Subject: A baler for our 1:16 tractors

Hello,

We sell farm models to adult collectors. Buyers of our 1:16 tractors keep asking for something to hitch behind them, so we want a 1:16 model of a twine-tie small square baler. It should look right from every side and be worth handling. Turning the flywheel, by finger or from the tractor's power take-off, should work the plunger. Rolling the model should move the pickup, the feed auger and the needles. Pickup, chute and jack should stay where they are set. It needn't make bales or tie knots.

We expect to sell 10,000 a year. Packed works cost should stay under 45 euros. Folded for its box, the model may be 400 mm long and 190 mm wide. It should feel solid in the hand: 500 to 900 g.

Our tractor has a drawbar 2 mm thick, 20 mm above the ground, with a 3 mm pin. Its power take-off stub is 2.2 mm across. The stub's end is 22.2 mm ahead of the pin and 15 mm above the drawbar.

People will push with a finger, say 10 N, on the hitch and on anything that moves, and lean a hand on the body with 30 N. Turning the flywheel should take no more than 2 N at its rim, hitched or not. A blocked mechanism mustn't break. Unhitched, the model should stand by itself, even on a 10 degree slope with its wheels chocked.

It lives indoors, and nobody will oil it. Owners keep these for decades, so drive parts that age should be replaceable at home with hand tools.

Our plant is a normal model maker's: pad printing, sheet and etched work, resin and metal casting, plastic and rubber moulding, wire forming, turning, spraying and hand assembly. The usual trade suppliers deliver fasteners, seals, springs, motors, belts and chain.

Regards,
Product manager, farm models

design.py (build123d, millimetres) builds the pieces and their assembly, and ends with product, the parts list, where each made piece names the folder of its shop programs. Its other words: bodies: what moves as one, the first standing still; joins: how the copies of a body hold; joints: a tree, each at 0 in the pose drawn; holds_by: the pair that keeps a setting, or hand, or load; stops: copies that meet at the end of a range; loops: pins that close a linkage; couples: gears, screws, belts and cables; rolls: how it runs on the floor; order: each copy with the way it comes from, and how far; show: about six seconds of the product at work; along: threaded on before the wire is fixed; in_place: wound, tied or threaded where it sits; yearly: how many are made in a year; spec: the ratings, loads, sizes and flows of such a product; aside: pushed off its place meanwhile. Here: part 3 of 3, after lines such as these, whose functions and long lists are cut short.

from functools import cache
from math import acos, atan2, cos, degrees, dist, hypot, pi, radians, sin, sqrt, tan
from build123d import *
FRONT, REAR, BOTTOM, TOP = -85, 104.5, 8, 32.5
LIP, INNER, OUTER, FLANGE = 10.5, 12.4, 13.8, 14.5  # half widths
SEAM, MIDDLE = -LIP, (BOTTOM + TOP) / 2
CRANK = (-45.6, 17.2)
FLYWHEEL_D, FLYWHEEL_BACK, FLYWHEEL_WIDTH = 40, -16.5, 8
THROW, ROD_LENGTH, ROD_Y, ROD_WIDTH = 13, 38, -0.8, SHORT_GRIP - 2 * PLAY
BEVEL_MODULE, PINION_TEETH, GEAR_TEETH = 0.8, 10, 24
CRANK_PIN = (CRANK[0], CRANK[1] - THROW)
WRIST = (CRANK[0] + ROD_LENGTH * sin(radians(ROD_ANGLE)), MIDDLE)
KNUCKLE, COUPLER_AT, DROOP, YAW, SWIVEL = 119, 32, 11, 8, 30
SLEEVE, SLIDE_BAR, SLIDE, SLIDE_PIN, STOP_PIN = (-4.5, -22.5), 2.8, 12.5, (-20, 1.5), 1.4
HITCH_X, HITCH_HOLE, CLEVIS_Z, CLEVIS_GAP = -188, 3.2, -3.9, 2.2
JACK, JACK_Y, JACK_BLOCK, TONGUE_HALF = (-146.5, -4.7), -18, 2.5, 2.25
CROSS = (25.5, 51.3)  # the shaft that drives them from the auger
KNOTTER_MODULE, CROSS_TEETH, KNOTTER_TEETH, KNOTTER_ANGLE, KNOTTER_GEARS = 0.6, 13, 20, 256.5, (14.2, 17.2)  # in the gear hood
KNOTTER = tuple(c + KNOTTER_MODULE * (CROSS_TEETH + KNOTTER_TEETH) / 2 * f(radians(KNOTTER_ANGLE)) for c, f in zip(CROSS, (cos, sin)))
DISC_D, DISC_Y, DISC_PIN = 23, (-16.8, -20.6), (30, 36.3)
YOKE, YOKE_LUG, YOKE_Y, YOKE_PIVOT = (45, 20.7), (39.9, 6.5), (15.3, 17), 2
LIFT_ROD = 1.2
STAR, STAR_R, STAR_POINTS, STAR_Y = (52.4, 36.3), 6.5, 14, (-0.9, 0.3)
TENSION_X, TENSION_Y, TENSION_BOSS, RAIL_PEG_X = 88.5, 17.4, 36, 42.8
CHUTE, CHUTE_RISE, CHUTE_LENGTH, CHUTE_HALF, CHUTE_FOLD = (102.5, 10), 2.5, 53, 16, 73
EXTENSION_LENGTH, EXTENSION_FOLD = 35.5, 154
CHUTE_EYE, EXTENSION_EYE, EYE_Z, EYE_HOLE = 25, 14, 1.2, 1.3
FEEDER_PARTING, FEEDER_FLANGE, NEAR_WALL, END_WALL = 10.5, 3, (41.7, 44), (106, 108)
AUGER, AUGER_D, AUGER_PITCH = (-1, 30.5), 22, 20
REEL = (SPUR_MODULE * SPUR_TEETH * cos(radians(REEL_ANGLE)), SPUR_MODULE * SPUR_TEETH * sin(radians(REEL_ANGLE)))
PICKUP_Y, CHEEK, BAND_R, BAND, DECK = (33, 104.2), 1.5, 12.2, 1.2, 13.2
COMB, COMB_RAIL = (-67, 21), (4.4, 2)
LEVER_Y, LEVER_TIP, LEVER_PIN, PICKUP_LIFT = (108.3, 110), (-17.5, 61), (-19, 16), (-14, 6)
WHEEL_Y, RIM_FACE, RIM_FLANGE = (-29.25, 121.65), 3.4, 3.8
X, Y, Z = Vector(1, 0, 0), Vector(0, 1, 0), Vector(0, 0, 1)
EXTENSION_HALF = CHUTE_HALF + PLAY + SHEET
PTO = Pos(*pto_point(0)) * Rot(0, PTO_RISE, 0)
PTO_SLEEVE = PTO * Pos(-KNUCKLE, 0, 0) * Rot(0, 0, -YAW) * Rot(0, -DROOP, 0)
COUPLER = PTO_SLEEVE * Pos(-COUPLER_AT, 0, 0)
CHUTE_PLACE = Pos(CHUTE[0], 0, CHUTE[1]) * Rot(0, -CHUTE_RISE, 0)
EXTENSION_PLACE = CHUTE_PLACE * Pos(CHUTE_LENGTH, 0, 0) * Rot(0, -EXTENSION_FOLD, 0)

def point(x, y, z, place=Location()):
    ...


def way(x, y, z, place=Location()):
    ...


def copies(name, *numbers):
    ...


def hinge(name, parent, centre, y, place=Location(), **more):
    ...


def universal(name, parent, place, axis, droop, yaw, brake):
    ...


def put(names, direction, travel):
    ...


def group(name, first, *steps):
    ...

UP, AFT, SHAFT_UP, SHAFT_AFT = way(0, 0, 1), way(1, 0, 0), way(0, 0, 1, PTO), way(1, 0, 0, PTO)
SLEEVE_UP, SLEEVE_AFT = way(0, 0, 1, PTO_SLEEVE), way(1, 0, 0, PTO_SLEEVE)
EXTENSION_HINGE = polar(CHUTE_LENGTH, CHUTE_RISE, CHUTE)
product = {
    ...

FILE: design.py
    "bodies": {
        "frame": ["Case body-1"],
        "flywheel": ["Flywheel-1", "Crankshaft-1", "Crank gear-1", "Short pin-1"],
        "rod": ["Connecting rod-1"],
        "plunger": ["Plunger-1", "Short pin-2"],
        "pto": ["PTO shaft-1", "Pinion-1"],
        "knuckle": ["PTO sleeve-1", "Cross pin-1", "Joint ring-1", "Stop pin-1"],
        "slide": ["PTO slide-1"],
        "coupler": ["Coupler-1", "Cross pin-2", "Joint ring-2", "Coupler liner-1"],
        "jack": ["Jack-1", "Jack pin-1"],
        "disc": ["Clutch disc-1", "Knotter shaft-1", "Small pin-1", "Cam gear-1", "Cam gear-2", "Knotter gear-1"],
        "lift rod": ["Lift rod-1"],
        "yoke": ["Near yoke arm-1", "Far yoke arm-1", "Needles-1", "Small pin-2"],
        "star": ["Star wheel-1"],
        "pickup": ["Stripper-1", "Near cheek-1", "Far cheek-1", "Comb-1", "Lever-1"],
        "wheels": ["Axle-1", "Pulley-1", "Spur gear-1", "Rim-2", "Tyre-2", "Hub cap-1", "Hub cap-2"],
        "near wheel": ["Rim-1", "Tyre-1"],
        "reel": ["Reel-1", "Stub shaft-2", "Spur gear-2"],
        "auger": ["Auger-1", "Stub shaft-1", "Pulley-2", "Pulley-3", "Short pin-3"],
        "cross shaft": ["Cross shaft-1", "Sprocket-1", "Pulley-4", "Cross pinion-1"],
        "chute": ["Chute-1", "Small pin-4", "Small pin-5"],
        "extension": ["Extension-1"],
        "long chain": ["Long chain-1"],
        "short chain": ["Short chain-1"],
        "far chain": ["Far chain-1"],
    },
    "joins": [[a, b, "press"] for a, others in {
        "Crankshaft-1": ["Flywheel-1", "Crank gear-1"], "Crank gear-1": ["Short pin-1"], "Plunger-1": ["Short pin-2"], "Pin-1": ["PTO shield-1", "Tongue-1"], "Auger-1": ["Short pin-3"],
        "PTO sleeve-1": ["Cross pin-1", "Stop pin-1"], "Coupler-1": ["Cross pin-2"],
        "Clutch disc-1": ["Knotter shaft-1", "Small pin-1"], "Near yoke arm-1": ["Small pin-2"], "Gear hood-1": ["Small pin-3"], "Chute-1": copies("Small pin", 4, 5),
        "Axle-1": ["Pulley-1", "Spur gear-1", "Rim-2"], "Knotter shaft-1": ["Knotter gear-1", *copies("Cam gear", 1, 2)],
        "Stub shaft-1": ["Auger-1", "Pulley-2", "Pulley-3"], "Stub shaft-2": ["Reel-1", "Spur gear-2"], "Cross shaft-1": ["Sprocket-1", "Pulley-4", "Cross pinion-1"],
        "Rim-1": ["Tyre-1"], "Rim-2": ["Tyre-2"],
    }.items() for b in others] + [[a, b, "glue"] for a, others in {
        "Case body-1": ["Fork shield-1", "Feeder post-1", "Knotter-1", "Knotter-2", "Gear hood-1", "Hoop-2", "Upper rail-1"], "Case side-1": ["Top tube-1", "Hoop-1"], "Tongue-1": ["PTO shield-1"],
        "Upper rail-1": copies("Tension crank", 1, 2), "Lower rail-1": copies("Tension spring", 1, 2),
        "Tension spring-1": ["Tension crank-1"], "Tension spring-2": ["Tension crank-2"], "Coupler-1": ["Coupler liner-1"],
        "PTO shaft-1": ["Pinion-1"], "Needles-1": ["Near yoke arm-1"], "Twine box-1": copies("Twine ball", 1, 2, 3, 4),
        "Near cheek-1": ["Stripper-1", "Comb-1"], "Far cheek-1": ["Stripper-1", "Comb-1", "Lever-1"],
    }.items() for b in others] + [["Needles-1", "Far yoke arm-1", "stake"]],

    "joints": [
        hinge("flywheel", "frame", CRANK, -OUTER, holds_by="hand"),
        hinge("rod", "flywheel", CRANK_PIN, ROD_Y + ROD_WIDTH / 2),
        {"name": "plunger", "type": "slide", "on": "frame", "moves": "plunger", "at": point(WRIST[0], 0, WRIST[1]), "axis": AFT},
        {"name": "pto", "type": "hinge", "on": "frame", "moves": "pto", "at": point(-38, 0, 0, PTO), "axis": SHAFT_AFT},
        universal("knuckle", "pto", PTO_SLEEVE, SHAFT_AFT, DROOP, YAW, ["Joint ring-1", "PTO shaft-1"]),
        {"name": "slide", "type": "slide", "on": "knuckle", "moves": "slide", "at": point(SLEEVE[1], 0, 0, PTO_SLEEVE), "axis": -SLEEVE_AFT, "range": [0, SLIDE], "holds_by": "hand"},
        universal("coupler", "slide", COUPLER, SLEEVE_AFT, 0, 0, ["Joint ring-2", "PTO slide-1"]),
        hinge("jack", "frame", JACK, SEAM, range=[0, 90], lifted=True, holds_by=["Friction ring-1", "Jack pin-1"]),
        hinge("disc", "frame", KNOTTER, -OUTER),  # geared to the cross shaft, not tripped by the star wheel
        hinge("lift rod", "disc", DISC_PIN, DISC_Y[1] - LIFT_ROD / 2),
        hinge("yoke", "frame", YOKE, -OUTER),
        hinge("star", "frame", STAR, sum(STAR_Y) / 2),  # turned by a finger, not by a bale
        hinge("pickup", "frame", (0, 0), sum(LEVER_Y) / 2, range=PICKUP_LIFT, holds_by=["Washer-1", "Lever-1"]),
        hinge("wheels", "pickup", (0, 0), PICKUP_Y[1]),  # the axle turns in the frame and in the pickup's cheeks; its angle is counted from the pickup, which carries the mating gear
        hinge("near wheel", "frame", (0, 0), WHEEL_Y[0]),
        hinge("reel", "pickup", REEL, PICKUP_Y[1]),
        hinge("auger", "frame", AUGER, END_WALL[1]),
        hinge("cross shaft", "frame", CROSS, END_WALL[1]),
        hinge("chute", "frame", CHUTE, 0, range=[-CHUTE_FOLD, 0], holds_by=["Friction ring-3", "Chute-1"]),
        hinge("extension", "chute", EXTENSION_HINGE, 0, range=[0, EXTENSION_FOLD], holds_by="hand"),
        hinge("long chain", "extension", (EXTENSION_EYE, EYE_Z), -EXTENSION_HALF, EXTENSION_PLACE, slack=True),
        hinge("short chain", "chute", (CHUTE_EYE, EYE_Z), -CHUTE_HALF, CHUTE_PLACE, slack=True),
        hinge("far chain", "chute", (CHUTE_EYE, EYE_Z), CHUTE_HALF, CHUTE_PLACE, slack=True),
    ],
    "loops": [
        {"between": ["rod", "plunger"], "at": point(WRIST[0], ROD_Y + ROD_WIDTH / 2, WRIST[1]), "axis": Y},
        {"between": ["lift rod", "yoke"], "at": point(YOKE_LUG[0], DISC_Y[1] - LIFT_ROD / 2, YOKE_LUG[1]), "axis": Y},
    ],
    "couples": [
        {"follows": "pto", "drive": "flywheel", "ratio": GEAR_TEETH / PINION_TEETH, "between": ["Pinion-1", "Crank gear-1"]},
        {"follows": "reel", "drive": "wheels", "ratio": -1, "between": ["Spur gear-2", "Spur gear-1"]},
        {"follows": "auger", "drive": "wheels", "between": ["Pulley-2", "Pulley-1"], "belt": "Auger belt-1"},
        {"follows": "cross shaft", "drive": "auger", "between": ["Pulley-4", "Pulley-3"], "belt": "Shaft belt-1"},
        {"follows": "disc", "drive": "cross shaft", "ratio": -CROSS_TEETH / KNOTTER_TEETH, "between": ["Knotter gear-1", "Cross pinion-1"]},
    ],
    "stops": [{"joint": joint, "at": end, "between": pair} for joint, ends, pair in [
        ("slide", (0,), ["PTO slide-1", "PTO sleeve-1"]), ("slide", (SLIDE,), ["PTO slide-1", "Stop pin-1"]), ("jack", (0, 90), ["Jack-1", "Tongue-1"]),
        ("pickup", PICKUP_LIFT, ["Lever-1", "Pivot pin-1"]), ("chute", (0,), ["Chute-1", "Case body-1"]), ("chute", (-CHUTE_FOLD,), ["Extension-1", "Upper rail-1"]),
        ("extension", (0, EXTENSION_FOLD), ["Extension-1", "Chute-1"]),
    ] for end in ends],
    "rolls": {"along": [-1, 0, 0], "wheels": [["near wheel", "Tyre-1"], ["wheels", "Tyre-2"]]},
    "order": [
        {"put": ["Feeder-1"]},
        put("Twine box-1", AFT, 10), put(copies("Long screw", 7, 8), -AFT, 40), put(copies("Twine ball", 1, 2, 3, 4), UP, 20),
        put("Auger-1", -AFT, 45), put("Short pin-3", -Y, 10), put("Stub shaft-1", Y, 20), put("Pulley-2", Y, 8), put("Pulley-3", Y, 5),
        put("Case body-1", -Y, 10), put(copies("Screw", 1, 2, 3), -Y, 30),
        group("crank", "Crank gear-1", put("Crankshaft-1", -Y, 12), put("Connecting rod-1", Y, 5), put("Short pin-1", Y, 10), put("Plunger-1", AFT, 20), put("Short pin-2", Y, 15)),
        group("sleeve", "PTO sleeve-1", put("Joint ring-1", SLEEVE_AFT, 8), put("PTO slide-1", -SLEEVE_AFT, 20), put("Stop pin-1", -SLEEVE_UP, 7)),
        group("coupler", "Coupler-1", put("Joint ring-2", SLEEVE_AFT, 8), put("Coupler liner-1", -SLEEVE_AFT, 5)),
        group("shaft", "PTO shaft-1", put("Pinion-1", SHAFT_AFT, 8), put("@sleeve", -SLEEVE_AFT, 8), put("Cross pin-1", way(0, 1, 0, PTO_SLEEVE), 12),
              put("@coupler", -SLEEVE_AFT, 8), put("Cross pin-2", -SLEEVE_UP, 12)),
        group("side", "Case side-1", put("@shaft", Y, 15), put("@crank", Y, 25)),
        put("@side", -Y, 30), put(copies("Long screw", 1, 2, 3, 4, 5, 6), -Y, 10), put("Flywheel-1", -Y, 10),
        group("tongue", "Tongue-1", put("Jack-1", -Y, 5), put("Friction ring-1", Y, 5), put("Jack pin-1", Y, 10)),
        {"put": ["@tongue"], "path": [Y * 2, -UP * 30]}, put(copies("Screw", 6, 7), Y, 10), put("PTO shield-1", SHAFT_UP, 14), put("Pin-1", Y, 10),
        put("Fork shield-1", UP, 5), put("Top tube-1", UP, 5), put("Feeder post-1", UP, 50), put("Long screw-9", -Y, 10),
        put("Upper rail-1", UP, 8), put(copies("Tension crank", 1, 2), UP, 12), put(copies("Tension spring", 1, 2), -UP, 30), put("Lower rail-1", -UP, 8),
        put(copies("Knotter", 1, 2), UP, 20),
        group("cross shaft", "Cross shaft-1", put("Sprocket-1", Y, 10), put("Pulley-4", Y, 5)), put("@cross shaft", Y, 105), put("Cross pinion-1", -Y, 8),
        group("hood", "Gear hood-1", put("Star wheel-1", -Y, 5), put("Small pin-3", -Y, 6)),
        put("@hood", UP, 20) | {"aside": dict.fromkeys(["Cross shaft-1", "Cross pinion-1", "Sprocket-1", "Pulley-4"], Y * 3)},
        group("knotter shaft", "Knotter shaft-1", put("Knotter gear-1", Y, 5)),
        put("Cam gear-1", UP, 20), {"put": ["Cam gear-2"], "path": [UP * 3, UP * 20 - AFT * 3]}, put("@knotter shaft", Y, 40),
        group("linkage", "Clutch disc-1", put("Lift rod-1", -Y, 5), put("Small pin-1", -Y, 6), put("Near yoke arm-1", Y, 6), put("Small pin-2", -Y, 6)),
        put("Needles-1", -UP, 20), put("@linkage", -Y, 6), put("Far yoke arm-1", Y, 6), put(copies("Hoop", 1, 2), -UP, 10),
        group("reel", "Reel-1", put("Stub shaft-2", Y, 8)),
        group("pickup", "Stripper-1", put("@reel", AFT, 30), put("Far cheek-1", Y, 15), put("Comb-1", -Y, 5), put("Near cheek-1", -Y, 5)),
        put("@pickup", (-AFT - UP * 0.3).normalized(), 60), put("Lever-1", Y, 10), put("Washer-1", Y, 5), put("Friction ring-2", Y, 5), put("Pivot pin-1", Y, 6), put("Spur gear-2", Y, 6),
        *[group(f"wheel {n}", f"Rim-{n}", put(f"Tyre-{n}", inward, 12)) for n, inward in ((1, Y), (2, -Y))],
        group("axle", "Axle-1", put("Pulley-1", Y, 20), put("Spur gear-1", Y, 20), put("@wheel 2", Y, 15), put("Hub cap-2", Y, 5)),
        put("@axle", Y, 170), put("@wheel 1", -Y, 15), put("Hub cap-1", -Y, 5),  # with this cap unscrewed the axle draws out, and frees the auger's belt
        {"put": ["Auger belt-1", "Shaft belt-1"], "in_place": "wound"},  # endless: the first hangs round the axle as it goes in, and both are then stretched over their pulleys
        put("Drive guard-1", Y, 12), put(copies("Screw", 4, 5), Y, 8),
        put("Friction ring-3", -Y, 3), put("Friction ring-4", Y, 3), put("Chute-1", -UP, 10), put("Pivot pin-2", -Y, 7), put("Pivot pin-3", Y, 7),
        put("Extension-1", UP, 10), put("Small pin-4", -Y, 6), put("Small pin-5", Y, 6),
        {"put": ["Short chain-1", "Long chain-1", "Far chain-1"], "in_place": "opened"},
    ],
    "show": [
        {"move": {"knuckle.lean": -DROOP, "knuckle.tilt": YAW, "slide": SLIDE, "extension": EXTENSION_FOLD, "long chain": 20 - EXTENSION_FOLD, "pickup": -12}, "seconds": 1.5},
        {"move": {"flywheel": 720}, "seconds": 1.5, "steady": True},
        {"move": {"roll": 230, "flywheel": 1800}, "seconds": 3, "steady": True},
    ],
    "spec": {
        "size": [361, 169, 85],
        "grams": 750,
        "work": [{"drive": "flywheel", "by": "finger", "out": "plunger", "travel": 2 * THROW, "newtons": 1}],
        "loads": [  # a finger's 10 N on what is worked by hand, and a hand's 30 N on the case
            *[{"joint": joint, "newtons": 10} for joint in ("pickup", "jack", "chute", "extension")], {"joint": "flywheel", "newton_metres": 10 * FLYWHEEL_D / 2000},
            *[{"on": "Tongue-1", "newtons": 10, "way": direction, "at": point(HITCH_X, SEAM, CLEVIS_Z)} for direction in (Y, Z)],
            {"on": "Far cheek-1", "newtons": 10, "way": -Z, "at": point(COMB[0], PICKUP_Y[1], COMB[1])},
            {"on": "Tension crank-1", "newtons": 10, "way": X, "at": point(TENSION_X, 6.5 - TENSION_Y, TENSION_BOSS + 6)},
            {"on": "Case body-1", "newtons": 30, "way": -Z, "at": point(0, 0, TOP)},
        ],
    },
}
